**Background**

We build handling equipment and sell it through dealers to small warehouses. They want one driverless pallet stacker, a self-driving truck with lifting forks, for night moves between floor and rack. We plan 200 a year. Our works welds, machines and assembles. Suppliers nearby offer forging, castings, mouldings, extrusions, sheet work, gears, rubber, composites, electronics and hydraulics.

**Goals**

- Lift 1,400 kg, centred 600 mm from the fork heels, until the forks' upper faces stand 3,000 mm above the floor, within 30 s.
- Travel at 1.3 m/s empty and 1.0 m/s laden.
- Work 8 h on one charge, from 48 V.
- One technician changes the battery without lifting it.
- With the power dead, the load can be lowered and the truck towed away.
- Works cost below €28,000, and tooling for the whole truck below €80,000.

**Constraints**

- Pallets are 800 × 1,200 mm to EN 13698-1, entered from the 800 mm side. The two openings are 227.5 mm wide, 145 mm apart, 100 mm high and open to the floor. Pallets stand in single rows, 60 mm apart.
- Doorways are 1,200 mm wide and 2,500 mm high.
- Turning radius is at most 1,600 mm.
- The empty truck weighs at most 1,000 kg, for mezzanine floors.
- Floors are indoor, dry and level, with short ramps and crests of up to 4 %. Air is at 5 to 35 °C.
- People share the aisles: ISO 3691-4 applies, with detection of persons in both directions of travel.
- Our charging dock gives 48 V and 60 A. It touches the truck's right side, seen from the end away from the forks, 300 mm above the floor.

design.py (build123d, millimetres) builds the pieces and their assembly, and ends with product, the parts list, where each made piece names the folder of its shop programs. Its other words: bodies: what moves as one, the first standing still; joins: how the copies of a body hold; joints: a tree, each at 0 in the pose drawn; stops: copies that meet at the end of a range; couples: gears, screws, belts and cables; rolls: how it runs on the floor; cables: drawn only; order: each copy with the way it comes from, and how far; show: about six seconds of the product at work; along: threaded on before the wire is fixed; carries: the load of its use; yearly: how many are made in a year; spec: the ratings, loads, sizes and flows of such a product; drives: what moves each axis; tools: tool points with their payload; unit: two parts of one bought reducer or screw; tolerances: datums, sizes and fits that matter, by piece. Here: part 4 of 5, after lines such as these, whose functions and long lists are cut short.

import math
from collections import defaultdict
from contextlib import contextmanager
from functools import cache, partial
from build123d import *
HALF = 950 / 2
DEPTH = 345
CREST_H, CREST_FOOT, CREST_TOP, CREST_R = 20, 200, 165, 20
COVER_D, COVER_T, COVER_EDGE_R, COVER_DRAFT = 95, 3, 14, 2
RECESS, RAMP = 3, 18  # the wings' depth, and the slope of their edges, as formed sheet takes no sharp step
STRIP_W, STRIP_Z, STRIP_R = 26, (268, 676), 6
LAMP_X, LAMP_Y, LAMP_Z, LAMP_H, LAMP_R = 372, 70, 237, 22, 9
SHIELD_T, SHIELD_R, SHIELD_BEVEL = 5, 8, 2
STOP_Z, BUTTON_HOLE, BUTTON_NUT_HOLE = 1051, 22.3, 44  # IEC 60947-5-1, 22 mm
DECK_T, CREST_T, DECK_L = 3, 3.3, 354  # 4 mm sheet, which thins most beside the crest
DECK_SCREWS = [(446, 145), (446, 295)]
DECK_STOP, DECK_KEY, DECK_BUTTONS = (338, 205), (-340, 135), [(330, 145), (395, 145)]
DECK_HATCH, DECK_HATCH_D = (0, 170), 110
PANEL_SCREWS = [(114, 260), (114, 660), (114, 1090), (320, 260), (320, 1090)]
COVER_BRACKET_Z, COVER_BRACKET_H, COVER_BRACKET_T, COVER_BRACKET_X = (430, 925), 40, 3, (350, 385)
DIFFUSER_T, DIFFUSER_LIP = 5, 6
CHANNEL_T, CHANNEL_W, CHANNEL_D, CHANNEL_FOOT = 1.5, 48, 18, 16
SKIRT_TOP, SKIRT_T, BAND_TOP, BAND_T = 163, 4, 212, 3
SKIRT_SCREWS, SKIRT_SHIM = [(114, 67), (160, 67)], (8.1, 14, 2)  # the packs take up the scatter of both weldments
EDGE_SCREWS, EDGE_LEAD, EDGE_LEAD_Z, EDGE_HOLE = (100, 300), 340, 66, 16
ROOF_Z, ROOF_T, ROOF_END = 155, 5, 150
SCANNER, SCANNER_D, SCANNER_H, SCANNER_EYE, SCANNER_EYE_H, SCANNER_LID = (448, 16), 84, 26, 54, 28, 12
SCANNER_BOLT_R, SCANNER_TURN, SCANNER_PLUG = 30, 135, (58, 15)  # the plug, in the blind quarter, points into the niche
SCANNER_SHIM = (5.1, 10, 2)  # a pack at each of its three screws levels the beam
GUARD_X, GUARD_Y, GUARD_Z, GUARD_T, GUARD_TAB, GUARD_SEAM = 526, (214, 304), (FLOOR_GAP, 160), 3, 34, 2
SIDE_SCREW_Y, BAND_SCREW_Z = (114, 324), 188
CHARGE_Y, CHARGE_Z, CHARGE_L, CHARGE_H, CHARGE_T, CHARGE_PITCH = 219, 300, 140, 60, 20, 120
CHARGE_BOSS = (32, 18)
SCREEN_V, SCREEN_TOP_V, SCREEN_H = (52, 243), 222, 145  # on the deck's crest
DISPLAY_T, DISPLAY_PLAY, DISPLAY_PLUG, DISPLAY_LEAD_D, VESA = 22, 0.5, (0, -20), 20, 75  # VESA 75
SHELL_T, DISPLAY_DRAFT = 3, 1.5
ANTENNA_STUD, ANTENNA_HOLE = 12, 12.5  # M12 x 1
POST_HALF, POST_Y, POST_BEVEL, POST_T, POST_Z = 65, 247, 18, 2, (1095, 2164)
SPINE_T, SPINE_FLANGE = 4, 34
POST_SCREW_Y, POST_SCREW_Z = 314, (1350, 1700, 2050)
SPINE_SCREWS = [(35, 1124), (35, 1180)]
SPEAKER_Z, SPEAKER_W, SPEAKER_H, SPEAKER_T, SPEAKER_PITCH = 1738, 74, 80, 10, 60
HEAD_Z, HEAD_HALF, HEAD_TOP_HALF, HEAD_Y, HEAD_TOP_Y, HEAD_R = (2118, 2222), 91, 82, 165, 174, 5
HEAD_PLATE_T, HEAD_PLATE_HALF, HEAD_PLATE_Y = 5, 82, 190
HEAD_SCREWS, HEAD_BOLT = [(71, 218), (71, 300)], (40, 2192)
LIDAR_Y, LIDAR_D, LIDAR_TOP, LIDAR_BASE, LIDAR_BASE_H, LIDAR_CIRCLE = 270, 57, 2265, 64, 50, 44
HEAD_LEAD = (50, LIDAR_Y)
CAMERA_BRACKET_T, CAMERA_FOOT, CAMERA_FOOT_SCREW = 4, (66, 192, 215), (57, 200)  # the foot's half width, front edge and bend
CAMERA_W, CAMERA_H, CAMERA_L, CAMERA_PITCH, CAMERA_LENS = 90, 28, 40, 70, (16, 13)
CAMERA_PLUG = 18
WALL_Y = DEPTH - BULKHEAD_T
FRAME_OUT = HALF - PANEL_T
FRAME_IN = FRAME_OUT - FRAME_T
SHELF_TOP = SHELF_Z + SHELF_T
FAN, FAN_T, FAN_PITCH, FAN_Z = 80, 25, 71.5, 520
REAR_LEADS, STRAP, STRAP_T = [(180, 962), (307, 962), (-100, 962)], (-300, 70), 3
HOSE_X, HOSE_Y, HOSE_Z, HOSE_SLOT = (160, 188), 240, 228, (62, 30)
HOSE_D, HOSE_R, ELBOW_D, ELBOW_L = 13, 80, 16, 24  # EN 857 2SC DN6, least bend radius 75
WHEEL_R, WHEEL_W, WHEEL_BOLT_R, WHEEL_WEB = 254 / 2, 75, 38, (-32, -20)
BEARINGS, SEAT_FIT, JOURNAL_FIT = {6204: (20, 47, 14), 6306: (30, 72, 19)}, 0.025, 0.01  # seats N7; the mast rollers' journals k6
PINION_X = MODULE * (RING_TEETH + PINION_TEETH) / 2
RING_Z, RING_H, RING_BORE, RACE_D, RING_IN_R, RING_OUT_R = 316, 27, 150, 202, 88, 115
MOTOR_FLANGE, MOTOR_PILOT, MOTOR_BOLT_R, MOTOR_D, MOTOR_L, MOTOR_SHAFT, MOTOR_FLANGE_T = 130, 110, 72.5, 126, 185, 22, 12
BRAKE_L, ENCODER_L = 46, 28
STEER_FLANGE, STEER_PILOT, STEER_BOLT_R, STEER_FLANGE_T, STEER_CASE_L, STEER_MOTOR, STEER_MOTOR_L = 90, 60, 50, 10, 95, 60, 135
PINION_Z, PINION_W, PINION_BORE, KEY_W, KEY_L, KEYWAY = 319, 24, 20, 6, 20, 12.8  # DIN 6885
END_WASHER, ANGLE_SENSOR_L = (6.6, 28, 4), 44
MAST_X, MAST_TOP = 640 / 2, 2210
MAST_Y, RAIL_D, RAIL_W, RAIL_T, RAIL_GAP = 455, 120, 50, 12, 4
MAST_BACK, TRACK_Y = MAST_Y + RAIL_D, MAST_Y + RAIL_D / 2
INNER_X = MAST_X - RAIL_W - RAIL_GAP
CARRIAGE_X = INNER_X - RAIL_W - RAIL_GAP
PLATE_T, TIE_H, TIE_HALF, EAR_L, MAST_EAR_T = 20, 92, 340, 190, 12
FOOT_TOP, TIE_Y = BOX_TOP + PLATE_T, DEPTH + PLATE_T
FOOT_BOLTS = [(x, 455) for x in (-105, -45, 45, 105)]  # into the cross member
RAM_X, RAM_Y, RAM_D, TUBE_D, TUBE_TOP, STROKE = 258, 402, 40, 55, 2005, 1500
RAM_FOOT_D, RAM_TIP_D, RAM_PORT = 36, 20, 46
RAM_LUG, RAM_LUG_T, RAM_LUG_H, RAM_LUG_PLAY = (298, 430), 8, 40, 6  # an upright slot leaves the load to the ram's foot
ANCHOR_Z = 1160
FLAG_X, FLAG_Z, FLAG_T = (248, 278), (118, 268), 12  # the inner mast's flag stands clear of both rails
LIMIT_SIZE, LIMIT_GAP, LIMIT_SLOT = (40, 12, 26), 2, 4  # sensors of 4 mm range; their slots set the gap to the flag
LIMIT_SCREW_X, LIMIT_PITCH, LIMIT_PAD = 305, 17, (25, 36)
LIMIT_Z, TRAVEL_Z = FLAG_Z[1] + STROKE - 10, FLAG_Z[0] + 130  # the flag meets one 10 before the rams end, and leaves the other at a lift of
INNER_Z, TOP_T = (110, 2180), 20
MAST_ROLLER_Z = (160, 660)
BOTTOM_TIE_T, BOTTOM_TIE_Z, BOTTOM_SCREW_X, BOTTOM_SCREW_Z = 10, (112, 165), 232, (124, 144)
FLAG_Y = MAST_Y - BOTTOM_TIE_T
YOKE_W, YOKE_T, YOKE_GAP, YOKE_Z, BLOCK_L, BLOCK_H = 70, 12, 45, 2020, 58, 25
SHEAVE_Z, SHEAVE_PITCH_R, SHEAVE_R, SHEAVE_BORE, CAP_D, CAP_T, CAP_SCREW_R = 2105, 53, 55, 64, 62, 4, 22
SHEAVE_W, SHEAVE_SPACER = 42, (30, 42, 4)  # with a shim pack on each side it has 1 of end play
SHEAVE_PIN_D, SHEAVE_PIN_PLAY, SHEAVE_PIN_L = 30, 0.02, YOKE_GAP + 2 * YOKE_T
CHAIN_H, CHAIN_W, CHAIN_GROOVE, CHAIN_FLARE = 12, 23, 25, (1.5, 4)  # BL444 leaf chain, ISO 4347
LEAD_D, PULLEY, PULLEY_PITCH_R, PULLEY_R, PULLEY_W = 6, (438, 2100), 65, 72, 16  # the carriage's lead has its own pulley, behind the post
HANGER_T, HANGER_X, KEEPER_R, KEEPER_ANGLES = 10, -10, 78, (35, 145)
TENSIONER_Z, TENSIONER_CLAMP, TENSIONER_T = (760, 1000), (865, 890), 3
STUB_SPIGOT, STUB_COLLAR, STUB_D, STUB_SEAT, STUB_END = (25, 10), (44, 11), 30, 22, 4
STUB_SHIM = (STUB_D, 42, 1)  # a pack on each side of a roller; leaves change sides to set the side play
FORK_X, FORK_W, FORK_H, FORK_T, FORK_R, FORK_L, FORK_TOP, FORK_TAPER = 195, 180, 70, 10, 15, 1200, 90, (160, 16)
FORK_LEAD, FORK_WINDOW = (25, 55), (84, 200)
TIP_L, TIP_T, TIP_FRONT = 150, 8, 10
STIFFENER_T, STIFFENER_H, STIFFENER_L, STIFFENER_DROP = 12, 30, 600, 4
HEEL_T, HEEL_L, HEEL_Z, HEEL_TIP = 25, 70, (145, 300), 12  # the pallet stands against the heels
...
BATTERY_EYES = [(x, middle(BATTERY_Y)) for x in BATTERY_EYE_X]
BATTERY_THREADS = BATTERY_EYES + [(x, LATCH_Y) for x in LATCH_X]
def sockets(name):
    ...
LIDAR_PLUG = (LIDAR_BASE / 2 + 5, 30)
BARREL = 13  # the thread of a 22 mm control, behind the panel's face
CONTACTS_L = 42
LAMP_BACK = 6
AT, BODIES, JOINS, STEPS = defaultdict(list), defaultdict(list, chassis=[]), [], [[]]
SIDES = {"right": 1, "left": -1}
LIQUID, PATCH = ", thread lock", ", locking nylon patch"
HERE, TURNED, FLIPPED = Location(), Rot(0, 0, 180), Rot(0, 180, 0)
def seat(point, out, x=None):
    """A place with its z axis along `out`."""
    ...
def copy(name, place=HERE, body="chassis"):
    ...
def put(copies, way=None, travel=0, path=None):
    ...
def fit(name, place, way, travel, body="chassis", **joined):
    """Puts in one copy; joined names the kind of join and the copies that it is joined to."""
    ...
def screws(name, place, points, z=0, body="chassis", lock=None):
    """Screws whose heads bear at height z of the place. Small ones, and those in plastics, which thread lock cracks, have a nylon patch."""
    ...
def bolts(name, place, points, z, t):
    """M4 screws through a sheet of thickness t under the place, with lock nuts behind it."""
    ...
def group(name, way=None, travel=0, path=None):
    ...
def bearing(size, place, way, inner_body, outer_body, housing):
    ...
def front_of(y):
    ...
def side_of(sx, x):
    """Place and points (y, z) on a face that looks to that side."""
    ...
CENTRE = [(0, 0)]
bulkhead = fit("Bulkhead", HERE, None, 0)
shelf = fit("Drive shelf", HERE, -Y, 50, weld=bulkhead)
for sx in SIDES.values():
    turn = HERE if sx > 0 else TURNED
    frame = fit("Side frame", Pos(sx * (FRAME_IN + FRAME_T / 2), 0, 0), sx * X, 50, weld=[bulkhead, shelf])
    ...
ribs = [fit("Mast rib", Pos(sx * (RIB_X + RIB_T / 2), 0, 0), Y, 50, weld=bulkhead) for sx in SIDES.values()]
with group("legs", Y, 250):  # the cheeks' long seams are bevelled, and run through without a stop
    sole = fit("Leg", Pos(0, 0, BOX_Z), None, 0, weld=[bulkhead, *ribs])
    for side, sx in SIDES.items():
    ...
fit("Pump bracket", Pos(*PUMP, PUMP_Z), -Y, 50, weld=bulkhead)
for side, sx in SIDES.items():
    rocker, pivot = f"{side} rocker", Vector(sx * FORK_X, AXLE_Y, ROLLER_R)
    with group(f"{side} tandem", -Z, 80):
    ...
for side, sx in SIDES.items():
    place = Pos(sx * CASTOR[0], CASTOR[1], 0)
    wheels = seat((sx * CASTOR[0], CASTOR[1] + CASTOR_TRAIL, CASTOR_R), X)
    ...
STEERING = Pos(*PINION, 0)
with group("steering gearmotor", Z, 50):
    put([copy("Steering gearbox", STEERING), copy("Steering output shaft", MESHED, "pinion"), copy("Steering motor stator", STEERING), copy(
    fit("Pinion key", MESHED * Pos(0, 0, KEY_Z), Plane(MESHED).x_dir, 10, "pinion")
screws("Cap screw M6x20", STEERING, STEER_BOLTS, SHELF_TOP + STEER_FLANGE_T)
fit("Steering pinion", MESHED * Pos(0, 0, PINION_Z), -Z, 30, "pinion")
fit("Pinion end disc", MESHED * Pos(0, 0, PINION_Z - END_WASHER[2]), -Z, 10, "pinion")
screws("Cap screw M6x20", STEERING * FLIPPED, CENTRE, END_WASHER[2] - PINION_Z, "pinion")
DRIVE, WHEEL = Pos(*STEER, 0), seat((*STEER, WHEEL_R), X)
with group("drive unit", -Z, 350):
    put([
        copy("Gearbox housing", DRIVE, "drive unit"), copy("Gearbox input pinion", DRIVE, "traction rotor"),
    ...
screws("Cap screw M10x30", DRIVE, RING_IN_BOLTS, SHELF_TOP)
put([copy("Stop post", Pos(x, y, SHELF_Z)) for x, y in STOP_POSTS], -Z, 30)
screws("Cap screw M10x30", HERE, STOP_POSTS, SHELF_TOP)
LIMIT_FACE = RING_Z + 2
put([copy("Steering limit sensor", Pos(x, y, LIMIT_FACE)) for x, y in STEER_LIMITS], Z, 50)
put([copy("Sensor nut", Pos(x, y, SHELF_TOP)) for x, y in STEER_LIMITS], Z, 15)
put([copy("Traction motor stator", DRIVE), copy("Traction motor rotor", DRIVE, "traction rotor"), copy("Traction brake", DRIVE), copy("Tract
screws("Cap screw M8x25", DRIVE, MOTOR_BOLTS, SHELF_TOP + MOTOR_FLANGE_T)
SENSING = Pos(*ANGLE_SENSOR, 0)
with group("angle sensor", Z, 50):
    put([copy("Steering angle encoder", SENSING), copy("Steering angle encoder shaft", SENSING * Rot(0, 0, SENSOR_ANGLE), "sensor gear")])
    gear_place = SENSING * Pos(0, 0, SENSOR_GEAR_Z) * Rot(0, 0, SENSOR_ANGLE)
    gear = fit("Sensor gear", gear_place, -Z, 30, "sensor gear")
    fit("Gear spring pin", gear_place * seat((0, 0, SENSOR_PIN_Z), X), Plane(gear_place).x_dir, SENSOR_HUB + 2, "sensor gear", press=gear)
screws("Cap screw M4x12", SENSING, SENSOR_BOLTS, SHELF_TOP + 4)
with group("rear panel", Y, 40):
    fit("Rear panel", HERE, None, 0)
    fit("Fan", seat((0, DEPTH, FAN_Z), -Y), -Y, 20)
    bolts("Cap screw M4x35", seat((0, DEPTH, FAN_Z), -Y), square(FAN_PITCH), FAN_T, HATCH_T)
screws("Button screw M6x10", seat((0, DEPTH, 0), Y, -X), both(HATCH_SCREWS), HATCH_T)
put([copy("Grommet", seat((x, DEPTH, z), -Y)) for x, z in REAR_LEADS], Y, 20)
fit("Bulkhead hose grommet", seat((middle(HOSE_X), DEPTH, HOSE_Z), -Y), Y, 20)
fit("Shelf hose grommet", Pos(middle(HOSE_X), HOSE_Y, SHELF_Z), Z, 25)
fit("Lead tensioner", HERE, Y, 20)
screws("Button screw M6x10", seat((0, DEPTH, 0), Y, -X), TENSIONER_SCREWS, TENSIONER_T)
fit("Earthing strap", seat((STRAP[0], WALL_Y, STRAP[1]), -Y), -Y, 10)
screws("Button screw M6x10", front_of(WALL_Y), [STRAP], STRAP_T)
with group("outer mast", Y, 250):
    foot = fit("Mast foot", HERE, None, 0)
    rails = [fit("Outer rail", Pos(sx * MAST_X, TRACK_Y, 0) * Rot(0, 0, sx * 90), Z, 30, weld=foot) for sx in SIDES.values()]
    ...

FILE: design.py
screws("Cap screw M16x25", front_of(WALL_Y), TIE_BOLTS[0] + TIE_BOLTS[1])
screws("Cap screw M8x30", HERE, FOOT_BOLTS, FOOT_TOP)
SEAT_AT = Pos(*REAR_SCANNER, FOOT_TOP)
REAR_SCANNER_AT = SEAT_AT * Pos(0, 0, SCANNER_SEAT_T + SCANNER_SHIM[2]) * Rot(0, 0, REAR_SCANNER_TURN)
with group("rear scanner", Z, 20):
    fit("Scanner seat", SEAT_AT, None, 0)
    put([copy("Scanner shim", SEAT_AT * Pos(x, y, SCANNER_SEAT_T)) for x, y in SEAT_SCREWS], Z, 10)
    put([copy(name, REAR_SCANNER_AT) for name in ("Safety scanner", "Safety scanner window")], Z, 20)
    screws("Countersunk screw M5x16", SEAT_AT * FLIPPED, SEAT_SCREWS)
screws("Cap screw M6x16", SEAT_AT, SCANNER_SEAT_HOLES, SCANNER_SEAT_T)
for side, sx in SIDES.items():
    put([copy(f"{side.title()} ram tube", Pos(sx * RAM_X, RAM_Y, 0)), copy("Ram plunger", Pos(sx * RAM_X, RAM_Y, 0), "inner mast")], path=[Z * 20, X * (-sx * 90), Y * 250])
screws("Button screw M8x20", front_of(RAM_LUG[1]), both([(RAM_LUG[0], RAM_LUG_Z)]), RAM_LUG_T)

# Inner mast and carriage
MAST_ROLLERS = {}


def stubs(body, x, heights, owners):
    """Welds in the roller stubs; gives what mast_rollers needs."""
    places = [(seat((sx * x, TRACK_Y, z), sx * X), sx, owner) for sx, owner in zip(SIDES.values(), owners) for z in heights]
    return [(fit("Roller stub", place, sx * X, 15, body, weld=owner), place, sx) for place, sx, owner in places]


def mast_rollers(body, seats):
    for stub, place, sx in seats:
        name = f"mast roller {len(MAST_ROLLERS) + 1}"
        MAST_ROLLERS[name] = body, place.position
        on_shim = place * Pos(0, 0, STUB_COLLAR[1] + STUB_SHIM[2])
        fit("Mast shim", place * Pos(0, 0, STUB_COLLAR[1]), sx * X, 32, body)
        inner, _ = put([copy("Mast roller inner ring", on_shim, body), copy("Mast roller", on_shim, name)], sx * X, 32)
        JOINS.append([inner, stub, "press"])
        fit("Mast shim", on_shim * Pos(0, 0, STUB_SEAT), sx * X, 12, body)
        fit("Roller circlip", place * Pos(0, 0, STUB_GROOVE_Z), sx * X, 12, body, snap=stub)


def chain_anchor(x, z, body):
    """z: the underside of the plate. The nut that bears the load has a lock nut."""
    with group(f"anchor {len(AT['Chain anchor']) + 1}", Z, ANCHOR_STUD):
        fit("Chain anchor", Pos(x, RAM_Y, z + PLATE_T), None, 0, body)
        fit("Nut M12", Pos(x, RAM_Y, z + PLATE_T), -Z, ANCHOR_STUD, body)
    for k in (1, 2):
        off_stud = ANCHOR_STUD - ANCHOR_NECK - PLATE_T - (k - 1) * NUTS[12][1] + 1
        put(copy("Nut M12", Pos(x, RAM_Y, z - k * NUTS[12][1]), body), path=[-Z * off_stud, X * math.copysign(60, x)])
    fit("Split pin", seat((x, RAM_Y - 6, z + PLATE_T + ANCHOR_PIN_Z), -Y), -Y, 25, body)


FORK_END = FORK_Y + FORK_L
PHOTOCELL_Y = FORK_END - 3
PULLEY_AT = seat((HANGER_X, *PULLEY), X)
FORK_CAMERA, SENSOR_HUB_AT = seat((0, BACK_Y - CAMERA_L, FORK_CAMERA_Z), Y), seat((HUB[0], BACK_Y, HUB[1]), -Y)
with group("inner mast", Z, MAST_TOP):
    top = fit("Top plate", HERE, None, 0, "inner mast")
    rails = [fit("Inner rail", Pos(sx * INNER_X, TRACK_Y, 0) * Rot(0, 0, sx * 90), -Z, 30, "inner mast", weld=top) for sx in SIDES.values()]
    for sx in SIDES.values():
        cheeks = [fit("Yoke cheek", Pos(sx * RAM_X, y, SHEAVE_Z), -Y, 80, "inner mast", weld=top) for y in (YOKE_BACK - YOKE_T, YOKE_FRONT)]
        fit("Ram block", Pos(sx * RAM_X, RAM_Y, YOKE_Z + BLOCK_H / 2) * (HERE if sx > 0 else FLIPPED), -Z, 30, "inner mast", weld=cheeks)
    fit("Pulley hanger", HERE, -Z, 30, "inner mast", weld=top)
    mast_rollers("inner mast", stubs("inner mast", INNER_X, MAST_ROLLER_Z, rails))
    for side, sx in SIDES.items():
        axis = seat((sx * RAM_X, SHEAVE_FACE, SHEAVE_Z), Y)
        with group(f"{side} sheave", sx * X, 100):
            sheave = fit("Sheave", axis, None, 0, f"{side} sheave")
            bearing(6306, axis, -Y, "inner mast", f"{side} sheave", sheave)
            fit("Sheave spacer", axis * Pos(0, 0, BEARINGS[6306][2]), Y, 30, "inner mast")
            bearing(6306, axis * Pos(0, 0, SHEAVE_W - BEARINGS[6306][2]), Y, "inner mast", f"{side} sheave", sheave)
        put([copy("Mast shim", axis * Pos(0, 0, z), "inner mast") for z in (-STUB_SHIM[2], SHEAVE_W)], sx * X, 80)
        face = seat((sx * RAM_X, YOKE_FRONT, SHEAVE_Z), -Y)
        fit("Sheave pin", face, -Y, SHEAVE_PIN_L + 5, "inner mast")
        fit("Sheave cap", face, -Y, 10, "inner mast")
        screws("Button screw M8x16", face, CENTRE, CAP_T, "inner mast")
        screws("Button screw M5x12", face, CAP_SCREWS, CAP_T, "inner mast")
    put([copy("Lead pulley stud", PULLEY_AT, "inner mast"), copy("Lead pulley", PULLEY_AT * Pos(0, 0, -HANGER_X), "lead pulley")], X, 15)
    put([copy("Pillar", seat((HANGER_X, y, z), X), "inner mast") for y, z in KEEPERS], path=[X * 30, Y * -200])  # they keep a slack lead in its groove
    with group("carriage", -Z, BACK_TOP - INNER_Z[0] + 20):
        plate = fit("Carriage plate", HERE, None, 0, "carriage")
        cheeks = [fit("Carriage cheek", Pos(sx * (CARRIAGE_X - CARRIAGE_T / 2), 0, 0), -Y, 30, "carriage", weld=plate) for sx in SIDES.values()]
        fit("Chain beam", HERE, -Y, 40, "carriage", weld=cheeks)
        seats = stubs("carriage", CARRIAGE_X, CARRIAGE_ROLLER_Z, cheeks)
        for sx in SIDES.values():
            fork = fit("Fork", Pos(sx * FORK_X, FORK_Y, 0), Y, 30, "carriage", weld=plate)
            fit("Fork tip", Pos(sx * FORK_X, FORK_END - TIP_L, 0), Y, 30, "carriage", weld=fork)
            fit("Conduit", Pos(sx * CONDUIT_X, FORK_Y, FORK_LEAD[1]), -Z, 30, "carriage", weld=fork)
            for s in SIDES.values():
                fit("Fork stiffener", Pos(sx * FORK_X + s * (FORK_W / 2 - FORK_T - STIFFENER_T / 2), FORK_Y, FORK_LOW - STIFFENER_DROP + STIFFENER_H / 2), -Z, 40, "carriage", weld=[plate, fork])
                fit("Fork heel", Pos(sx * FORK_X + s * (FORK_W + HEEL_T) / 2, FORK_Y, 0), s * X, 30, "carriage", weld=[plate, fork])
        mast_rollers("carriage", seats)
        clamp_at = seat((0, LEAD_REAR, BEAM_Z + PLATE_T / 2), X)
        for turn in (FLIPPED, HERE):
            fit("Lead clamp", clamp_at * turn, X, 25, "carriage")
        screws("Cap screw M6x35", clamp_at, LEAD_CLAMP_SCREWS, LEAD_CLAMP[2], "carriage")
        for sx in SIDES.values():
            fit("Lead bush", seat((sx * FORK_LEADS[0], BACK_Y, FORK_LEADS[1]), Y), Y, 25, "carriage")
            fit("Heel bush", seat((sx * (FORK_X - FORK_W / 2 - HEEL_T), FORK_Y + FORK_LEAD[0], FORK_LEAD[1]), sx * X), -sx * X, 30, "carriage")
        put([copy("Fork photocell", seat((sx * FORK_X, PHOTOCELL_Y, PHOTOCELL_Z), -Y), "carriage") for sx in SIDES.values()], Y, 60)
        put([copy("Sensor nut", seat((sx * FORK_X, FORK_END - TIP_FRONT, PHOTOCELL_Z), -Y), "carriage") for sx in SIDES.values()], -Y, BARREL_L)
        fit("Depth camera", FORK_CAMERA, -Y, 20, "carriage")
        screws("Cap screw M4x45", front_of(BACK_Y), FORK_CAMERA_SCREWS, CAMERA_L, "carriage")
        fit("Sensor hub", SENSOR_HUB_AT, -Y, 20, "carriage")
        screws("Cap screw M4x12", SENSOR_HUB_AT, ears(HUB_SIZE[0]), EAR_T, "carriage")
        fit("Pallet flap switch", seat((FLAP[0], FORK_Y, FLAP[1]), Y, -X), Y, 30, "carriage")
        screws("Cap screw M4x12", seat((0, FORK_Y, 0), Y, -X), [(-x, z) for x, z in FLAP_SCREWS], EAR_T, "carriage")
        screws("Cap screw M6x16", FLIPPED, [(-WIRE[0], WIRE_Y)], -BEAM_Z, "carriage")  # takes the height encoder's wire
        for sx in SIDES.values():
            chain_anchor(sx * INNER_STRAND, BEAM_Z, "carriage")
    with group("bottom tie", -Y, 20):
        tie = fit("Bottom tie", HERE, None, 0, "inner mast")
        fit("Height flag", Pos(middle(FLAG_X), FLAG_Y - FLAG_T / 2, middle(FLAG_Z)), -Y, 20, "inner mast", weld=tie)
    screws("Cap screw M8x20", front_of(MAST_Y), both([(BOTTOM_SCREW_X, z) for z in BOTTOM_SCREW_Z]), BOTTOM_TIE_T, "inner mast")
for sx in SIDES.values():
    screws("Set screw M8x20", seat((sx * RAM_X, RAM_Y, YOKE_Z + BLOCK_H / 2), sx * X), CENTRE, (RAM_TIP_D - 0.2) / 2 + 20, "inner mast")
    chain_anchor(sx * OUTER_STRAND, ANCHOR_Z, "chassis")

# Power pack, controls and supply
POWER_PACK, POWER_FACE = Pos(*PUMP, PUMP_Z), front_of(WALL_Y - CONTROL_T)
with group("power panel", -Y, 330):
    fit("Controller plate", HERE, None, 0)
    put([copy(name, POWER_FACE * Pos(*centre)) for name, (centre, _, _) in POWER_UNITS.items()], -Y, 20)
    screws("Cap screw M4x8", POWER_FACE, unit_screws(POWER_UNITS), EAR_T)
screws("Cap screw M6x12", POWER_FACE, CONTROL_SCREWS)
put([copy(name, POWER_PACK) for name in ("Valve block", "Pump motor", "Oil tank")], -Y, 250)
put([copy("Cap screw M8x20" + LIQUID, POWER_PACK * Pos(x, y, PUMP_FOOT)) for x, y in PUMP_HOLES], path=[Z * PUMP_BLOCK[2], Y * -300])
put([copy(name, front_of(WALL_Y) * Pos(*centre)) for name, (centre, _, _) in WALL_UNITS.items()], -Y, 330)
screws("Cap screw M4x8", front_of(WALL_Y), unit_screws(WALL_UNITS), EAR_T)
fit("Battery tray", HERE, Z, 20)
SLIDE_TOP = SHELF_TOP + BATTERY_TRAY_T + SLIDE_T
put([copy("Battery slide", Pos(0, y, SLIDE_TOP - SLIDE_T / 2)) for y in SLIDE_Y], Z, 50)
screws("Countersunk screw M6x20", HERE, BATTERY_SCREWS, SLIDE_TOP - SLIDE_SINK, lock=PATCH)
with group("battery", -X, 330):  # from a trolley at the shelf's height
    fit("Battery", HERE, None, 0)
    put([copy("Eye bolt", Pos(x, y, BATTERY_TOP)) for x, y in BATTERY_EYES], Z, 15)
put(copy("Battery latch"), path=[Z * 45, Y * -330])
screws("Cap screw M8x12", front_of(WALL_Y), [(x, LATCH_Z) for x in LATCH_X], LATCH_T)
screws("Button screw M8x16", HERE, [(x, LATCH_Y) for x in LATCH_X], BATTERY_TOP + LATCH_T)
put([copy("Rubber mount", Pos(x, y, TRAY_Z - TRAY_T - MOUNT_H)) for x, y in TRAY_MOUNTS], Z, MOUNT_STUD + 2)
IO_AT = Pos(*IO_BOARD, TRAY_Z - TRAY_T + IO_STANDOFF)
with group("electronics tray", path=[Z * (MOUNT_STUD + TRAY_LIP), Y * -330]):
    tray = fit("Electronics tray", HERE, None, 0)
    for x, y in around(IO_BOARD, IO_HOLES):
        fit("Standoff M3x10", Pos(x, y, TRAY_Z - TRAY_T), -Z, 12, press=tray)
    fit("IO board", IO_AT, Z, 10)
    screws("Cap screw M3x6", IO_AT, IO_HOLES, BOARD_T)
    put([copy(name, Pos(*centre, TRAY_Z)) for name, (centre, _, _) in TRAY_UNITS.items()], Z, 20)
    bolts("Cap screw M4x12", Pos(0, 0, TRAY_Z), unit_screws(TRAY_UNITS), EAR_T, TRAY_T)
put([copy("Lock nut M6", Pos(x, y, TRAY_Z)) for x, y in TRAY_MOUNTS], Z, MOUNT_STUD)

# Post and head
LIDAR, SPEAKER = Pos(0, LIDAR_Y, HEAD_PLATE_TOP), seat((0, POST_Y, SPEAKER_Z), -Y)
with group("post", -Y, 350):
    spine = fit("Post spine", HERE, None, 0)
    fit("Head plate", HERE, Z, 20, weld=spine)
    put([copy("Head grommet", Pos(x, y, POST_Z[1])) for x, y in both([HEAD_LEAD])], Z, 12)
    put([copy(name, LIDAR) for name in ("Navigation lidar", "Navigation lidar window")], Z, 20)
    screws("Cap screw M4x12", FLIPPED, LIDAR_SCREWS, -POST_Z[1])
screws("Cap screw M6x12", front_of(WALL_Y), both(SPINE_SCREWS), SPINE_T)
screws("Cap screw M8x20", front_of(WALL_Y), both([HEAD_BOLT]), HEAD_PLATE_T)
with group("post shell", -Y, 150):
    fit("Post shell", HERE, None, 0)
    fit("Speaker", SPEAKER, -Y, 15)
    bolts("Button screw M4x20", SPEAKER, square(SPEAKER_PITCH), SPEAKER_T, POST_T)
for sx in SIDES.values():
    screws("Button screw M4x8", *side_of(sx, POST_HALF)([(POST_SCREW_Y, z) for z in POST_SCREW_Z]))
with group("head camera", -Y, 80):
    fit("Camera bracket", HERE, None, 0)
    fit("Depth camera", HEAD_CAMERA, Plane(HEAD_CAMERA).z_dir, 20)
    screws("Cap screw M4x45", HEAD_CAMERA, CAMERA_SCREWS, CAMERA_L)
screws("Cap screw M4x12", HERE, both([CAMERA_FOOT_SCREW]), HEAD_PLATE_TOP + CAMERA_BRACKET_T)
put([copy("Pillar", Pos(x, y, HEAD_PLATE_TOP)) for x, y in both(HEAD_SCREWS)], Z, 10)
fit("Head cover", HERE, Z, 150)
screws("Button screw M4x8", HERE, both(HEAD_SCREWS), HEAD_Z[1])

# Bumper, band and guards
with group("bumper", -Y, 160):
    bumper = fit("Bumper plate", HERE, None, 0)
    skirt = fit("Skirt", HERE, Z, 20, weld=bumper)
    for sx in SIDES.values():
        for y, z in SKIRT_SCREWS:
            fit("Weld nut M8", seat((sx * (SKIRT_X - SKIRT_T), y, z), -sx * X), -sx * X, 10, weld=skirt)
    put([copy("Safety edge rail"), copy("Safety edge")], -Y, 20)
    screws("Button screw M5x12", seat((0, SKIRT_T, 0), Y, -X), EDGE_HOLES)
for sx in SIDES.values():
    put([copy("Skirt shim", seat((sx * SKIRT_X, y, z), sx * X)) for y, z in SKIRT_SCREWS], Z, 30)
    screws("Button screw M8x20", *side_of(sx, FRAME_OUT)(SKIRT_SCREWS))
    plug, corner = polar(1, SCANNER_TURN), Vector(sx, -1, 0).normalized()
    hung = seat((sx * SCANNER[0], SCANNER[1], ROOF_Z - SCANNER_SHIM[2]), -Z, Vector(sx * plug[0], plug[1]))
    with group(f"corner scanner {len(AT['Safety scanner'])}", corner, 150):
        put([copy(name, hung) for name in ("Safety scanner", "Safety scanner window")])
        put([copy("Scanner shim", hung * Pos(x, y, -SCANNER_SHIM[2])) for x, y in SCANNER_HOLES], Z, 10)
    screws("Button screw M5x16", HERE, [(sx * x, y) for x, y in ROOF_SCREWS], ROOF_Z + ROOF_T)
    for name in ("Lower side guard", "Side guard"):
        fit(name, Pos(0, middle(GUARD_Y), 0) * (HERE if sx > 0 else TURNED), sx * X, 30)
    screws("Button screw M8x16", *side_of(sx, FRAME_OUT + GUARD_T)(GUARD_SCREWS))
fit("Band", HERE, -Y, 360)
for sx in SIDES.values():
    screws("Button screw M6x10", *side_of(sx, FRAME_OUT + BAND_T)([(y, BAND_SCREW_Z) for y in SIDE_SCREW_Y]))

# Covers
CONTACTS = {}


def control(name, place, t, kind):
    """A 22 mm control through a panel of thickness t; place is on the panel's face."""
    out = Plane(place).z_dir
    put([copy(part, place) for part in ([f"{name} collar", f"{name} head"] if name == "Stop button" else [name])], out, BARREL + 2)
    fit(f"{name} contacts", place * Pos(0, 0, -t), -out, BARREL)
    CONTACTS.setdefault(kind, []).append((place * Pos(0, 0, -t - CONTACTS_L)).position)


CHANNEL = seat((0, COVER_T + CHANNEL_D, middle(STRIP_Z)), -Y, Z)
LIGHT_AT = CHANNEL * Pos(0, 0, LIGHT_STANDOFF)
with group("front cover", -Y, 140):  # bonded with methacrylate adhesive
    cover = fit("Front cover", HERE, None, 0)
    fit("Shield", front_of(RECESS), -Y, 10, glue=cover)
    fit("Light diffuser", seat((0, DIFFUSER_T, middle(STRIP_Z)), -Y, Z), Y, 10, glue=cover)
    with group("light strip", Y, 20):
        channel = fit("Light channel", CHANNEL, None, 0, glue=cover)
        for x in LIGHT_HOLES:
            fit("Standoff M3x8", CHANNEL * Pos(x, 0, 0), Y, 10, press=channel)
        fit("Light board", LIGHT_AT, -Y, 15)
        screws("Cap screw M3x6", LIGHT_AT, [(x, 0) for x in LIGHT_HOLES], BOARD_T)
    for sx, turn in zip(SIDES.values(), (HERE, FLIPPED)):
        fit("Corner lamp", Pos(0, 0, LAMP_Z) * turn, Vector(-sx, 1, 0).normalized(), 20, glue=cover)
        for z in COVER_BRACKET_Z:
            with group(f"cover bracket {len(AT['Cover bracket']) + 1}", Y, 100):
                bracket = fit("Cover bracket", Pos(0, 0, z) * turn, None, 0, glue=cover)
                fit("Clinch nut M6", seat((sx * (FRAME_IN - COVER_BRACKET_T), SIDE_SCREW_Y[0], z), -sx * X), -sx * X, 10, press=bracket)
    control("Stop button", seat((0, RECESS - SHIELD_T, STOP_Z), -Y), SHIELD_T, "Stop")
for side, sx in SIDES.items():
    screws("Button screw M6x16", *side_of(sx, FRAME_OUT)([(SIDE_SCREW_Y[0], z) for z in COVER_BRACKET_Z]))
    charge = seat((sx * FRAME_OUT, CHARGE_Y, CHARGE_Z), sx * X)
    put([copy("Charging block", charge), *(copy("Charging plate", charge * Pos(0, v, 0)) for v in (-14, 14))] if sx > 0 else copy("Charging socket", charge), sx * X, 25)
    screws("Button screw M6x20", charge, both([(CHARGE_PITCH / 2, 0)]), CHARGE_T - 6, lock=PATCH)
    fit(f"{side.title()} panel", HERE, sx * X, 40)
    screws("Button screw M6x8", *side_of(sx, HALF)(PANEL_SCREWS))

SCREEN = DECK.location * Pos(0, 0, CREST_H + CREST_T)

DISPLAY_AT = SCREEN * DISPLAY.location * Pos(0, 0, -DISPLAY_T)
ANTENNA_AT = [SCREEN * SCREEN_ROOF.location * Pos(u, v) for u, v in ANTENNAS]
with group("deck", path=[DECK.z_dir * 70, Y * -360]):
    deck = fit("Deck", DECK.location, None, 0)
    with group("screen", DECK.z_dir, 20):
        fit("Screen housing", SCREEN, None, 0, glue=deck)
        put([copy("Antenna", place) for place in ANTENNA_AT], Z, ANTENNA_STUD + 2)
        put([copy("Sensor nut", place * Pos(0, 0, -SHELL_T) * FLIPPED) for place in ANTENNA_AT], path=[-Z * 15, -DECK.z_dir * SCREEN_H])
        fit("Touch display", DISPLAY_AT, Plane(DISPLAY_AT).z_dir, 35)
        screws("Cap screw M4x12", DISPLAY_AT * FLIPPED, DISPLAY_SCREWS, SHELL_T)
    for name, kind, points in (("Deck stop button", "Stop", both([DECK_STOP])), ("Key switch", "Control", [DECK_KEY]), ("Push button", "Control", DECK_BUTTONS)):
        for u, v in points:
            control(name, DECK.location * Pos(u, v, DECK_T), DECK_T, kind)
put([copy("Washer M6", DECK.location * Pos(u, v, DECK_T)) for u, v in both(DECK_SCREWS)], DECK.z_dir, 5)
screws("Button screw M6x12", DECK.location, both(DECK_SCREWS), DECK_T + WASHER[2], lock=PATCH)


# ---------------------------------------------------------------- Cables, hoses and chains
def run(d, start, *steps, body="chassis", r=None):
    """Points and directions of a run with bends of r, or of 3.2 d. A step is a point, (axis, value), or axes that go to the last point's values."""
    end, corners = Vector(steps[-1]), [Vector(start)]
    for step in steps:
        moves = [(axis, getattr(end, axis.upper())) for axis in step] if isinstance(step, str) else [step]
        for move in moves:
            point = Vector(corners[-1] if isinstance(tuple(move)[0], str) else move)
            if isinstance(tuple(move)[0], str):
                setattr(point, move[0].upper(), move[1])
            if (point - corners[-1]).length > 0.01:
                corners.append(point)
    r, k = r or 3.2 * d, 1
    while k < len(corners) - 2:  # a jog too short for two bends is taken on the slant
        before, here, after, beyond = corners[k - 1 : k + 3]
        need = sum(r * tan(a.get_angle(b) / 2) for a, b in ((here - before, after - here), (after - here, beyond - after)))
        if (after - here).length >= need:
            k += 1
        else:
            del corners[k + (k < len(corners) - 3 and k < 2)]
    marks = [(corners[0], corners[1] - corners[0])]
    for before, here, after in zip(corners, corners[1:], corners[2:]):
        first, second = (here - before).normalized(), (after - here).normalized()
        reach = r * tan(first.get_angle(second) / 2)
        marks += [(here - first * reach, first), (here + second * reach, second)] if reach > 0.01 else []
    marks.append((corners[-1], corners[-1] - corners[-2]))
    return [[body, [round(v, 2) for v in point], [round(v, 4) for v in way.normalized()]] for point, way in marks]


def cable(d, colour, start, *steps, **more):
    return {"d": d, "finish": f"{colour} rubber", "through": run(d, start, *steps, **more)}


def over(centre, out, r):
    """Half a turn over a wheel of the inner mast, from the side `out`."""
    arc = [(polar(r, a), polar(1, a + 90)) for a in range(0, 181, 45)]
    return [["inner mast", list(Vector(centre) + out * u + Z * v), list(out * du + Z * dv)] for (u, v), (du, dv) in arc]


def chain(sx):
    head = PLATE_T + ANCHOR_NECK + ANCHOR_HEAD
    ends = ["chassis", [sx * OUTER_STRAND, RAM_Y, ANCHOR_Z + head], [0, 0, 1]], ["carriage", [sx * INNER_STRAND, RAM_Y, BEAM_Z + head], [0, 0, -1]]
    return {"d": CHAIN_H, "finish": "blackened steel", "through": [ends[0], *over((sx * RAM_X, RAM_Y, SHEAVE_Z), sx * X, SHEAVE_PITCH_R), ends[1]]}


def terminal(name, k):
    (x, z), (_, _, h), terminals = (POWER_UNITS | WALL_UNITS)[name]
    return Vector(x + terminals[k][0], WALL_Y - CONTROL_T * (name in POWER_UNITS) - h - PORT_H, z + terminals[k][1])


def socket(name, k):
    return Vector(*TRAY_UNITS[name][0], TRAY_Z) + sockets(name)[k]


def on(place, *point):
    return (place * Pos(*point)).position


traction, steering, precharge, fuse, contactor, converter, pump, isolator, charge_contactor, tilt = (partial(terminal, name) for name in POWER_UNITS | WALL_UNITS)
computer, safety, switch, wireless = (partial(socket, name) for name in TRAY_UNITS)
PLUG = {name: on(IO_AT, x, y, BOARD_T) for name, (x, y) in IO_PLUGS.items()}
HUB_PORT = [on(SENSOR_HUB_AT, u, v, HUB_SIZE[2] + PORT_H) for u, v in HUB_PORTS]
STUD = [on(POWER_PACK, x, -PUMP_STUD_L, PUMP_STUD_Z) for x in PUMP_STUDS]
RISER, TRAY_LANE, OVER_TRAY, BEHIND = ("y", 85), ("y", 150), ("z", 1080), TIE_Y + 8
TO_SOCKET, TO_BOARD = (RISER, "xz"), (RISER, "x", OVER_TRAY, "y")
CHARGE_X = FRAME_OUT - CHARGE_BOSS[1]
RADIO = [Vector(x, y, TRAY_Z + TRAY_UNITS["Wireless client"][1][2] + PORT_H) for x, y in around(TRAY_UNITS["Wireless client"][0], RADIO_SOCKETS)]
LIMIT_LEAD, LIMIT_LANE = Vector(LIMIT_SCREW_X + 9, FLAG_Y - LIMIT_SIZE[1] / 2), LIMIT_X + 10  # the leads are tied to the outer rail, clear of flag and chain
REAR_PLUG = on(REAR_SCANNER_AT, SCANNER_PLUG[0], 7, SCANNER_PLUG[1])
REAR_LANE = [(x + shift, BEHIND, z) for (x, z), shift in zip([REAR_LEADS[0]] * 2, (-4, 4))]

CABLES = [
    # 48 V, 25 mm2
    cable(10, "red", Vector(BATTERY_PLUG) - Y * 12, "x", isolator(1)),
    cable(10, "red", isolator(0), ("y", 215), "xz", fuse(1)),
    cable(10, "red", fuse(0), ("y", 230), "x", contactor(0)),
    cable(10, "red", contactor(1), ("y", 195), "x", traction(0)),
    cable(10, "red", contactor(1), ("y", 225), "xz", pump(0)),
    cable(10, "red", pump(2), ("y", 135), "x", STUD[0]),
    cable(10, "black", Vector(BATTERY_PLUG) + Y * 12, ("x", -150), "zx", traction(1)),
    cable(10, "black", traction(1), ("y", 205), "x", pump(1)),
    cable(10, "black", pump(3), ("y", 115), "x", STUD[1]),
    # 48 V, 2.5 mm2, behind the branch fuses
    cable(4, "red", contactor(1), ("y", 245), "zx", fuse(3)),
    cable(4, "red", fuse(4), ("y", 240), "zx", steering(0)),
    cable(4, "black", traction(1), ("y", 230), "x", steering(1)),
    cable(4, "red", fuse(2), ("y", 190), "x", converter(0)),
    cable(4, "black", traction(1), ("y", 175), "xz", converter(1)),
    cable(4, "red", fuse(2), ("y", 250), "x", precharge(0)),
    cable(4, "red", precharge(1), ("y", 235), "x", contactor(1)),
    # charging, 2 x 10 mm2; the hand socket's pilot contact, and the battery's data
    cable(12, "orange", (CHARGE_X, CHARGE_Y, CHARGE_Z), ("x", 416), ("y", 70), "zx", charge_contactor(1)),
    cable(12, "orange", charge_contactor(0), ("y", 100), "x", Vector(CHARGE_PLUG) + X * 8),
    cable(12, "orange", (-CHARGE_X, CHARGE_Y, CHARGE_Z), ("x", -416), ("y", 70), "zx", Vector(CHARGE_PLUG) - X * 8),
    cable(4, "yellow", (-CHARGE_X, CHARGE_Y, CHARGE_Z + 11), ("x", -432), ("y", 80), ("z", 950), "xz", safety(17)),
    cable(5, "purple", DATA_PLUG, ("z", 960), *TO_SOCKET, computer(6)),
    # motors, brake and encoders
    cable(14, "orange", traction(2), "yz", on(DRIVE, -30, -MOTOR_D / 2 - 11, MOTOR_TOP - 40)),
    cable(5, "black", traction(3), "y", on(DRIVE, traction(3).X, 0, MOTOR_TOP + BRAKE_L)),
    cable(6, "green", traction(4), "y", on(DRIVE, traction(4).X, 0, MOTOR_TOP + BRAKE_L + ENCODER_L)),
    cable(6, "green", on(DRIVE, -traction(4).X, 0, MOTOR_TOP + BRAKE_L + ENCODER_L), ("z", 660), *TO_SOCKET, safety(18)),
    cable(8, "orange", steering(2), ("y", 100), "z", on(STEERING, 0, -STEER_MOTOR / 2 - 12, STEER_CASE_TOP + STEER_MOTOR_L - 30)),
    cable(6, "green", steering(3), "y", on(STEERING, steering(3).X - PINION_X, 0, STEER_CASE_TOP + STEER_MOTOR_L)),
    # 24 V
    *(cable(6, "grey", converter(2), *TO_SOCKET, end) for end in (computer(3), safety(6), switch(4))),
    cable(6, "grey", converter(2), *TO_BOARD, PLUG["supply"]),
    # safety controller
    *(cable(6, "yellow", (sx * ROOF_LEAD[0], ROOF_LEAD[1], ROOF_Z - SCANNER_SHIM[2] - SCANNER_PLUG[1] + 7), ("z", 940), "xz", safety(k)) for sx, k in ((-1, 0), (1, 13))),
    cable(4, "yellow", (EDGE_LEAD, SKIRT_T + 6, EDGE_LEAD_Z), ("y", 55), ("z", 930), "xz", safety(22)),
    *(cable(4, "black", (*point, LIMIT_FACE + BARREL_L), ("z", 420), *TO_SOCKET, safety(k)) for point, k in zip(STEER_LIMITS, (10, 2))),
    cable(6, "green", on(SENSING, 0, 0, SHELF_TOP + ANGLE_SENSOR_L), ("z", 450), *TO_SOCKET, safety(3)),
    cable(6, "purple", traction(5), *TO_SOCKET, safety(7)),
    cable(6, "purple", steering(4), *TO_SOCKET, safety(9)),
    cable(6, "purple", pump(4), *TO_SOCKET, safety(21)),
    cable(4, "grey", contactor(2), *TO_SOCKET, safety(8)),
    cable(4, "grey", precharge(2), *TO_SOCKET, safety(19)),
    cable(4, "yellow", CONTACTS["Control"][2], ("z", 1074), ("x", safety(20).X), "z", safety(20)),
    cable(5, "yellow", CONTACTS["Stop"][0], ("y", 120), "x", safety(5)),
    *(cable(5, "yellow", point, OVER_TRAY, ("x", safety(k).X), TRAY_LANE, "z", safety(k)) for point, k in zip(CONTACTS["Stop"][1:], (14, 1))),
    cable(6, "yellow", REAR_PLUG, ("x", 20), (55, REAR_PLUG.Y, FOOT_TOP + 5), ("x", 86), ("y", BEHIND), ("z", REAR_LANE[0][2]), REAR_LANE[0], *TO_SOCKET, safety(12)),
    cable(5, "green", (WIRE[0] + 28, WIRE[1] - 24, FOOT_TOP + 45), ("x", 70), (70, BEHIND, 220), ("z", REAR_LANE[1][2]), REAR_LANE[1], *TO_SOCKET, safety(11)),
    cable(4, "yellow", LIMIT_LEAD + Z * (TRAVEL_Z + LIMIT_SIZE[2] / 2), ("z", REAR_LEADS[1][1] - 4), *TO_SOCKET, safety(23)),
    cable(4, "yellow", tilt(0), *TO_SOCKET, safety(24)),
    # network
    cable(5, "blue", computer(2), ("y", 130), "x", switch(0)),
    cable(5, "blue", safety(4), ("y", 140), "x", switch(1)),
    cable(5, "blue", wireless(0), ("y", 170), "x", switch(5)),
    *(cable(3, "black", on(place, 0, 0, -ANTENNA_STUD), on(place, 0, 0, -45), on(SCREEN, 30 * sx, DECK_HATCH[1] + 35, 20), on(SCREEN, 30 * sx, DECK_HATCH[1] + 35, -50 + 4 * sx), ("x", 230), (300, end.Y, 1110), "x", end)
      for place, sx, end in zip(ANTENNA_AT, SIDES.values(), RADIO)),
    cable(5, "blue", on(LIDAR, LIDAR_PLUG[0], 0, LIDAR_PLUG[1]), ("x", HEAD_LEAD[0]), OVER_TRAY, TRAY_LANE, "xz", switch(2)),
    cable(5, "black", on(HEAD_CAMERA, CAMERA_PLUG, -CAMERA_H / 2 - 6, CAMERA_L / 2), on(HEAD_CAMERA, CAMERA_PLUG, -CAMERA_H / 2 - 31, CAMERA_L / 2), ("z", HEAD_PLATE_TOP + 30), (-HEAD_LEAD[0], HEAD_LEAD[1], HEAD_PLATE_TOP + 30),
          OVER_TRAY, TRAY_LANE, "xz", computer(5)),
    cable(4, "black", on(SPEAKER, 0, 0, -8), ("y", 285), ("z", 1090), TRAY_LANE, "xz", computer(1)),
    cable(6, "black", on(DISPLAY_AT, *DISPLAY_PLUG, -8), on(DISPLAY_AT, *DISPLAY_PLUG, -33), on(SCREEN, 0, DECK_HATCH[1] + 25, 27), on(SCREEN, 0, DECK_HATCH[1] + 25, -70), ("x", -120), ("z", 1068), TRAY_LANE, "xz", computer(0)),
    # input and output board, and the lowering valve through the safety controller's relay
    cable(5, "purple", computer(4), TRAY_LANE, OVER_TRAY, "xy", PLUG["CAN"]),
    *(cable(4, "grey", point, ("z", 1068), "xy", PLUG["panel"]) for point in CONTACTS["Control"]),
    cable(4, "grey", CONTACTS["Control"][0], ("z", 1074), RISER, ("z", 975), "xz", converter(3)),
    cable(4, "black", LIMIT_LEAD + Z * (LIMIT_Z - LIMIT_SIZE[2] / 2), ("z", LIMIT_Z - 90), (LIMIT_LANE, LIMIT_LEAD.Y, LIMIT_Z - 150), ("z", REAR_LEADS[1][1] + 4), (REAR_LEADS[1][0], BEHIND, REAR_LEADS[1][1] + 4), *TO_BOARD, PLUG["height limit"]),
    cable(4, "black", on(POWER_PACK, PUMP_SENSOR, -PUMP_BLOCK[1] / 2 - 50, PUMP_PORT_Z), *TO_BOARD, PLUG["pressure"]),
    cable(4, "black", on(POWER_PACK, PUMP_COIL, -PUMP_BLOCK[1] / 2 - 50, PUMP_PORT_Z), *TO_SOCKET, safety(16)),
    cable(4, "black", safety(15), TRAY_LANE, OVER_TRAY, "xy", PLUG["valve"]),
    cable(4, "grey", charge_contactor(2), *TO_BOARD, PLUG["charge"]),
    cable(3, "black", (0, DEPTH - FAN_T / 2, FAN_Z + FAN / 2), ("z", 590), ("y", 270), ("x", 85), *TO_BOARD, PLUG["fan"]),
    cable(4, "white", on(LIGHT_AT, *LIGHT_PLUG, BOARD_T + 2.1), ("z", 720), *TO_BOARD, PLUG["strip"]),
    *(cable(4, "white", (sx * LAMP_X, COVER_T + LAMP_BACK, LAMP_Z), ("y", 45), ("z", 990), "x", OVER_TRAY, "y", PLUG["lamps"]) for sx in SIDES.values()),
    # carriage: a high-flex power and Ethernet lead makes a slack loop to the tensioner's clamp, and runs over its pulley to the hub
    {"d": LEAD_D, "finish": "black rubber", "through": [
        *run(LEAD_D, switch(3), RISER, ("z", REAR_LEADS[2][1]), ("x", REAR_LEADS[2][0]), "y", ("z", TENSIONER_Z[0] + 30), "x", (0, LEAD_FRONT, TENSIONER_CLAMP[1] + 10)),
        *over((0, *PULLEY), -Y, PULLEY_PITCH_R),
        *run(LEAD_D, (0, LEAD_REAR, BEAM_Z + 2 * PLATE_T), "z", HUB_PORT[2], body="carriage"),
    ]},
    cable(4, "black", HUB_PORT[1], ("y", 520), ("z", 275), "xy", on(FORK_CAMERA, CAMERA_PLUG, -CAMERA_H / 2 - 6, CAMERA_L / 2), body="carriage"),
    cable(4, "black", HUB_PORT[3], ("y", 505), ("z", 255), "xz", (FLAP[0] + FLAP_LEAD, BACK_Y - 2, FLAP[1]), body="carriage"),
    *(cable(4, "black", port, ("y", 520), ("x", sx * FORK_LEADS[0]), ("z", FORK_LEADS[1]), ("y", FORK_Y + FORK_LEAD[0]), ("z", FORK_LEAD[1]), ("x", sx * (CONDUIT_X + 10)),
            ("y", FORK_Y + 70), (sx * CONDUIT_X, FORK_Y + CONDUIT_Y[0] - 20, FORK_LEAD[1]), ("y", FORK_Y + CONDUIT_Y[1] + 20), (sx * FORK_X, FORK_END - 100, PHOTOCELL_Z), (sx * FORK_X, PHOTOCELL_Y - BARREL_L, PHOTOCELL_Z), body="carriage") for sx, port in ((-1, HUB_PORT[0]), (1, HUB_PORT[4]))),
    *(cable(HOSE_D, "black", on(POWER_PACK, PUMP_ELBOW, y, PUMP_PORT_Z - ELBOW_L), ("z", 555), (x, HOSE_Y, 420), "zy", end, r=HOSE_R)
      for x, y, end in zip(reversed(HOSE_X), PUMP_PORTS, ((HOSE_X[1], RAM_Y - ELBOW_L, HOSE_Z), (RAM_PORT - RAM_X, RAM_Y, HOSE_Z)))),
    chain(1), chain(-1),
    {"d": 1, "finish": "stainless steel", "through": [["chassis", [WIRE[0], WIRE_Y, FOOT_TOP + WIRE_H], [0, 0, 1]], ["carriage", [WIRE[0], WIRE_Y, BEAM_Z - CAP[6][1]], [0, 0, 1]]]},
]


# ---------------------------------------------------------------- Pieces
S355, S235, DC01, C45, CRMO, ALUMINIUM = "structural steel S355", "mild steel S235", "steel DC01", "steel C45", "alloy steel 42CrMo4", "aluminium 5052-H32"
BLACK, SILVER, BLUE, PALE = "#16171b paint", "#c4c8d0 paint", "#1f6aa5 paint", "#d3d9e6 paint"
MADE = {
    (S355, BLACK): [
        "Bulkhead", "Drive shelf", "Side frame", "Castor seat", "Ledge", "Deck ledge", "Mast rib", "Cross beam", "Outer cross beam", "Leg", "Leg cheek", "Rocker stop", "Pump bracket", "Rocker",
        "Mast foot", "Outer rail", "Mast ear", "Mast tie", "Crossbar", "Anchor lug", "Ram bracket", "Scanner seat", "Sensor pad",
        "Top plate", "Inner rail", "Yoke cheek", "Ram block", "Roller stub", "Bottom tie", "Height flag", "Sheave cap", "Pulley hanger",
        "Carriage plate", "Carriage cheek", "Chain beam", "Fork", "Fork heel", "Fork stiffener", "Bumper plate", "Scanner roof", "Head plate",
    ],
    ("cast steel", BLACK): ["Fork tip"],
    (S235, BLACK): ["Skirt", "Conduit", "Post spine", "Battery tray", "Battery latch", "Camera bracket"],
    (S235, "blackened steel"): ["Roller spacer"],
    (DC01, SILVER): ["Side guard", "Lower side guard", "Right panel", "Left panel", "Rear panel"],
    (DC01, BLUE): ["Band"],
    (DC01, PALE): ["Post shell"],
    (DC01, "zinc steel"): ["Cover bracket", "Electronics tray", "Castor shim"],
    (ALUMINIUM, "aluminium"): ["Controller plate", "Light channel"],
    (C45, "blackened steel"): ["Roller pin", "Rocker pin", "Sheave", "Sheave pin", "Stop post"],
    (CRMO, "blackened steel"): ["Steering pinion"],
    ("acetal (POM)", "white plastic"): ["Sensor gear", "Battery slide"],
    ("ABS", SILVER): ["Front cover"],
    ("ABS", BLUE): ["Deck", "Shield"],
    ("acrylic", "#35d6f0 plastic"): ["Light diffuser"],
    ("ABS", "#3a404b plastic"): ["Screen housing"],
    ("ABS", "#16171b plastic"): ["Head cover"],
    ("FR4", "green plastic"): ["IO board", "Light board"],
}


def thread(d, start, way, length, male=False, pitch=None):
    return {"male": male, "d": d, "pitch": pitch or PITCH[d], "from": list(Vector(start)), "to": list(Vector(start) + way * length)}


def tapped(d, points, z, way, length):
    return [thread(d, (x, y, z), way, length) for x, y in points]


def unit(name, *parts):
    """The pieces of one bought unit: (piece, material, finish, grams, threads ...)."""
    return {piece: {"bought": name, "material": material, "finish": finish, "grams": grams, **({"threads": threads} if threads else {})} for piece, material, finish, grams, *threads in parts}


def contacts(control_name):
    """The contact block of a 22 mm control, with its fixing ring."""
    return f"{control_name} contacts", "PA6", "black plastic", 32, thread(22, (0, 0, 0), -Z, 11, pitch=1.5)


STEEL, CAST, LIGHT, PLASTIC, RUBBER = "steel C45", "cast iron", "aluminium 6061-T6", "PC", "rubber"
BARREL_THREAD, BEZEL_THREAD = thread(12, (0, 0, 0), Z, BARREL_L - 8, True, 1), thread(22, (0, 0, 0), -Z, BARREL, True, 1.5)
RAM = "single-acting hydraulic cylinder, 40 mm hollow plunger x 1500 stroke, 16 MPa, with hose-burst valve"
BOUGHT = [
    unit("upright bevel gearbox for a steered drive wheel, 21.3:1, 350 N m, oil bath",
         ("Gearbox housing", CAST, "dark grey paint", 19000), ("Gearbox input pinion", STEEL, "steel", 350), ("Gearbox layshaft", STEEL, "steel", 2200),
         ("Gearbox wheel shaft", STEEL, "steel", 3000, *tapped(10, WHEEL_BOLTS, WHEEL_WEB[1], Z, 12)),
         ("Gearbox shaft seal", "rubber NBR", "black rubber", 20), ("Gearbox taper bearing", "bearing steel 100Cr6", "steel", 280)),
    unit("four-point slewing bearing, 202 mm race, external gear module 2.5 x 105 teeth, sealed",
         ("Slewing ring gear", "alloy steel 42CrMo4", "blackened steel", 4300, *tapped(10, RING_OUT_BOLTS, RING_Z, Z, RING_H)),
         ("Slewing ring race", "alloy steel 42CrMo4", "blackened steel", 3100, *tapped(10, RING_IN_BOLTS, RACE_TOP, -Z, RING_H))),
    unit("polyurethane drive wheel 254 x 75, 1200 kg", ("Drive wheel", CAST, "dark grey paint", 5600), ("Drive tyre", "TPU", "black rubber", 1400)),
    unit("servo motor 48 V 1750 W 39 A, 5.58 N m, 3000 rpm, with 24 V spring brake 12 N m, its latching hand release, and two-channel safety encoder",
         ("Traction motor stator", LIGHT, "black paint", 7000), ("Traction motor rotor", STEEL, "steel", 3400), ("Traction brake", STEEL, "zinc steel", 2400), ("Traction encoder", PLASTIC, "black plastic", 200)),
    unit("Oldham coupling 53 x 46, keyed bores 22, 30 N m, for 0.8 of offset",
         ("Coupling lower hub", STEEL, "blackened steel", 240), ("Coupling disc", "phosphor bronze", "brass", 200), ("Coupling upper hub", STEEL, "blackened steel", 240)),
    unit("servo motor 48 V 400 W 10 A, 1.28 N m, 3000 rpm, absolute encoder, with planetary gearbox 35:1",
         ("Steering gearbox", STEEL, "steel", 2400), ("Steering output shaft", STEEL, "steel", 1100, thread(6, (0, 0, PINION_Z + 1), Z, 18)),
         ("Steering motor stator", LIGHT, "black paint", 1100), ("Steering motor rotor", STEEL, "steel", 400)),
    unit("absolute multiturn encoder 58 mm, CANopen, 24 V, 8 mm shaft with a 3 mm cross hole", ("Steering angle encoder", LIGHT, "aluminium", 280), ("Steering angle encoder shaft", "stainless steel 304", "steel", 20)),
    unit("inductive proximity sensor M12 x 1, 4 mm, 24 V", ("Steering limit sensor", "brass C360", "chrome", 25, BARREL_THREAD)),
    unit("diffuse photocell M12 x 1, 300 mm, 24 V", ("Fork photocell", "brass C360", "chrome", 25, BARREL_THREAD)),
    unit("lock nut M12 x 1 for a sensor, 17 across flats, brass", ("Sensor nut", "brass C360", "chrome", 4, thread(12, (0, 0, 0), Z, SENSOR_NUT[1], pitch=1))),
    unit("sprung twin-wheel castor 125 mm, 500 kg on its stop; spring 600 N at a height of 190, 60 N/mm, 6 mm to the stop",
         ("Castor plate", STEEL, "zinc steel", 1500), ("Castor fork", STEEL, "zinc steel", 1700), ("Castor wheels", "TPU", "black rubber", 2400)),
    unit("polyurethane load roller 80 x 70 on a steel core, 700 kg", ("Load roller", STEEL, "#7a2f22 rubber", 1000)),
    unit("mast roller bearing 30 x 95.4, sealed, 45 kN", ("Mast roller inner ring", "bearing steel 100Cr6", "steel", 120), ("Mast roller", "bearing steel 100Cr6", "steel", 1050)),
    unit(RAM, ("Right ram tube", STEEL, "black paint", 14500), ("Left ram tube", STEEL, "black paint", 14500), ("Ram plunger", STEEL, "chrome", 9000)),
    unit("chain anchor M12 for BL444 leaf chain", ("Chain anchor", "alloy steel 42CrMo4", "blackened steel", 195, thread(12, (0, 0, ANCHOR_NECK), -Z, ANCHOR_STUD, True))),
    unit("opened split pin ISO1234 3.2 x 20, in 12 mm pin, zinc-plated steel", ("Split pin", S235, "zinc steel", 1.4)),
    unit("cable pulley 130 with sealed ball bearings, on an M10 stud with locking patch",
         ("Lead pulley stud", STEEL, "zinc steel", 50, thread(10, (0, 0, 0), -Z, HANGER_T, True)), ("Lead pulley", "PA6", "black plastic", 220)),
    unit("spring cable tensioner for a lift mast, 40 N, 120 stroke, with a clamp for a 6 mm lead", ("Lead tensioner", STEEL, "zinc steel", 550)),
    unit("flanged composite bush 25 x 28 x 11.5, flange 35", ("Rocker bush", "mild steel strip with sintered bronze and PTFE lining", "tin-plated steel", 14.67)),
    unit("pump motor 48 V 2.2 kW with hydraulic gear pump 14 MPa, vented tank, relief valve 16 MPa, check valve, 24 V proportional lowering valve, manual emergency lowering valve and pressure sensor",
         ("Valve block", LIGHT, "aluminium", 3500), ("Pump motor", STEEL, "black paint", 8500), ("Oil tank", "HDPE", "white plastic", 5500)),
    unit("draw-wire encoder 3500 mm, CANopen, 24 V", ("Height encoder", LIGHT, "aluminium", 500)),
    unit("inductive proximity sensor, block form 40 x 26 x 12, flush, 4 mm, 24 V", ("Height limit sensor", PLASTIC, "black plastic", 40)),
    unit("inductive safety switch, block form 40 x 26 x 12, flush, 4 mm, 24 V, two OSSD outputs, PL d", ("Travel height switch", PLASTIC, "yellow plastic", 40)),
    unit("rubber buffer 20 x 12 with M6 stud", ("Carriage pad", RUBBER, "black rubber", 12, thread(6, (0, 0, 0), -Z, 15, True))),
    unit("rubber buffer mount 20 x 20 M6, two studs 18 mm", ("Rubber mount", RUBBER, "black rubber", 23, thread(6, (0, 0, 0), -Z, MOUNT_STUD, True), thread(6, (0, 0, MOUNT_H), Z, MOUNT_STUD, True))),
    unit("lithium iron phosphate battery 48 V 100 Ah with protection board, thermistors, CAN, plugs, handle, and a switched and fused charge port",
         ("Battery", DC01, "dark grey paint", 58000, *tapped(8, BATTERY_THREADS, BATTERY_TOP, -Z, 16))),
    unit("eye bolt DIN580 M8, 140 kg, steel C15E, zinc-plated", ("Eye bolt", S235, "zinc steel", 50, thread(8, (0, 0, 0), -Z, 13, True))),
    unit("servo driver 48 V 50 A, 120 A peak, CANopen, safe torque off, brake output", ("Traction driver", LIGHT, "black paint", 1300)),
    unit("servo driver 48 V 15 A, 40 A peak, CANopen, safe torque off", ("Steering driver", LIGHT, "black paint", 600)),
    unit("battery isolator switch 48 V 250 A", ("Isolator", PLASTIC, "red plastic", 300)),
    unit("fuse block 80 V with a 160 A main fuse, and 10 A and 20 A branch fuses", ("Main fuse", PLASTIC, "black plastic", 120)),
    unit("DC contactor 48 V 200 A with mirror contact, 24 V coil", ("Main contactor", PLASTIC, "black plastic", 450)),
    unit("precharge relay 48 V 10 A with a 22 ohm 50 W resistor, 24 V coil", ("Precharge relay", PLASTIC, "black plastic", 120)),
    unit("DC pump motor controller 48 V 100 A, CANopen, with ramps and a safety enable", ("Pump controller", LIGHT, "black paint", 600)),
    unit("two-pole DC contactor 48 V 100 A, 24 V coil", ("Charge contactor", PLASTIC, "black plastic", 400)),
    unit("two-axis safety tilt sensor for an upright wall, 24 V, adjustable limit, two OSSD outputs, PL d", ("Tilt sensor", LIGHT, "aluminium", 120)),
    unit("isolated DC-DC converter 48 V to 24 V, 300 W, fused, with an enable input", ("Converter", LIGHT, "aluminium", 450)),
    unit("fanless navigation computer 24 V 35 W with inertial sensor", ("Navigation computer", LIGHT, "dark grey paint", 1500)),
    unit("safety controller 24 V 8 W with relay outputs", ("Safety controller", PLASTIC, "yellow plastic", 700)),
    unit("Ethernet switch 24 V 5 W, power over Ethernet", ("Ethernet switch", LIGHT, "black paint", 300)),
    unit("wireless client 24 V 4 W with two RP-SMA antenna sockets", ("Wireless client", PLASTIC, "black plastic", 200)),
    unit("low-profile Wi-Fi antenna 2.4 and 5 GHz, 30 across, M12 x 1 stud, for plastic panels, 1 m of coaxial lead with RP-SMA plug",
         ("Antenna", PLASTIC, "#3a404b plastic", 25, thread(12, (0, 0, 0), -Z, ANTENNA_STUD, True, 1))),
    unit("sensor hub 24 V, 5 ports M12", ("Sensor hub", PLASTIC, "black plastic", 200)),
    unit("pallet flap with limit switch, 24 V", ("Pallet flap switch", DC01, "black paint", 700)),
    unit("axial fan 80 x 80 x 25, 24 V 2 W, 64 m3/h", ("Fan", PLASTIC, "black plastic", 90)),
    unit("safety laser scanner 24 V 5 W, 270 degrees, 5 m",
         ("Safety scanner", LIGHT, "black paint", 550, *tapped(5, SCANNER_HOLES, 0, Z, 12)), ("Safety scanner window", PLASTIC, "black plastic", 120)),
    unit("pressure-sensitive safety edge 740 x 24 x 40, 24 V, two channels, on its rail",
         ("Safety edge", "rubber EPDM", "black rubber", 300), ("Safety edge rail", LIGHT, "black paint", 250, *(thread(5, (x, 0, z), -Y, 10) for x, z in EDGE_HOLES))),
    unit("navigation lidar 24 V 8 W, 360 degrees, 40 m",
         ("Navigation lidar", LIGHT, "black paint", 330, *tapped(4, around((0, -LIDAR_Y), LIDAR_SCREWS), 0, Z, 10)), ("Navigation lidar window", PLASTIC, "#b3202a plastic", 90)),
    unit("depth camera 5 W, field 86 x 60 degrees, 0.2 to 5 m", ("Depth camera", LIGHT, "black paint", 160)),
    unit("touch display 9 inch, 24 V 10 W, VESA 75", ("Touch display", "glass", "#2457a8 plastic", 750, *tapped(4, DISPLAY_SCREWS, 0, Z, 12))),
    unit("voice speaker 8 ohm 10 W", ("Speaker", PLASTIC, "#c3cad8 plastic", 130)),
    unit("flexible LED strip lamp 24 V 2 W", ("Corner lamp", "TPU", "#35d6f0 plastic", 60)),
    unit("emergency stop button 22 mm with a 52 mm guard collar, 40 mm head, twist release, 2 NC",
         ("Stop button collar", PLASTIC, "#20242c plastic", 30, BEZEL_THREAD), ("Stop button head", PLASTIC, "#c0281e plastic", 20), contacts("Stop button")),
    unit("emergency stop button 22 mm, low 40 mm head, 2 NC", ("Deck stop button", PLASTIC, "#7a1c22 plastic", 45, BEZEL_THREAD), contacts("Deck stop button")),
    unit("key switch 22 mm, low bezel, 2 positions, 2 NO", ("Key switch", PLASTIC, "chrome", 40, BEZEL_THREAD), contacts("Key switch")),
    unit("push button 22 mm, low bezel, momentary, 2 NO", ("Push button", PLASTIC, "white plastic", 25, BEZEL_THREAD), contacts("Push button")),
    unit("charging contact, 2 poles, 48 V 60 A", ("Charging block", PLASTIC, "black plastic", 200), ("Charging plate", "copper", "copper", 90)),
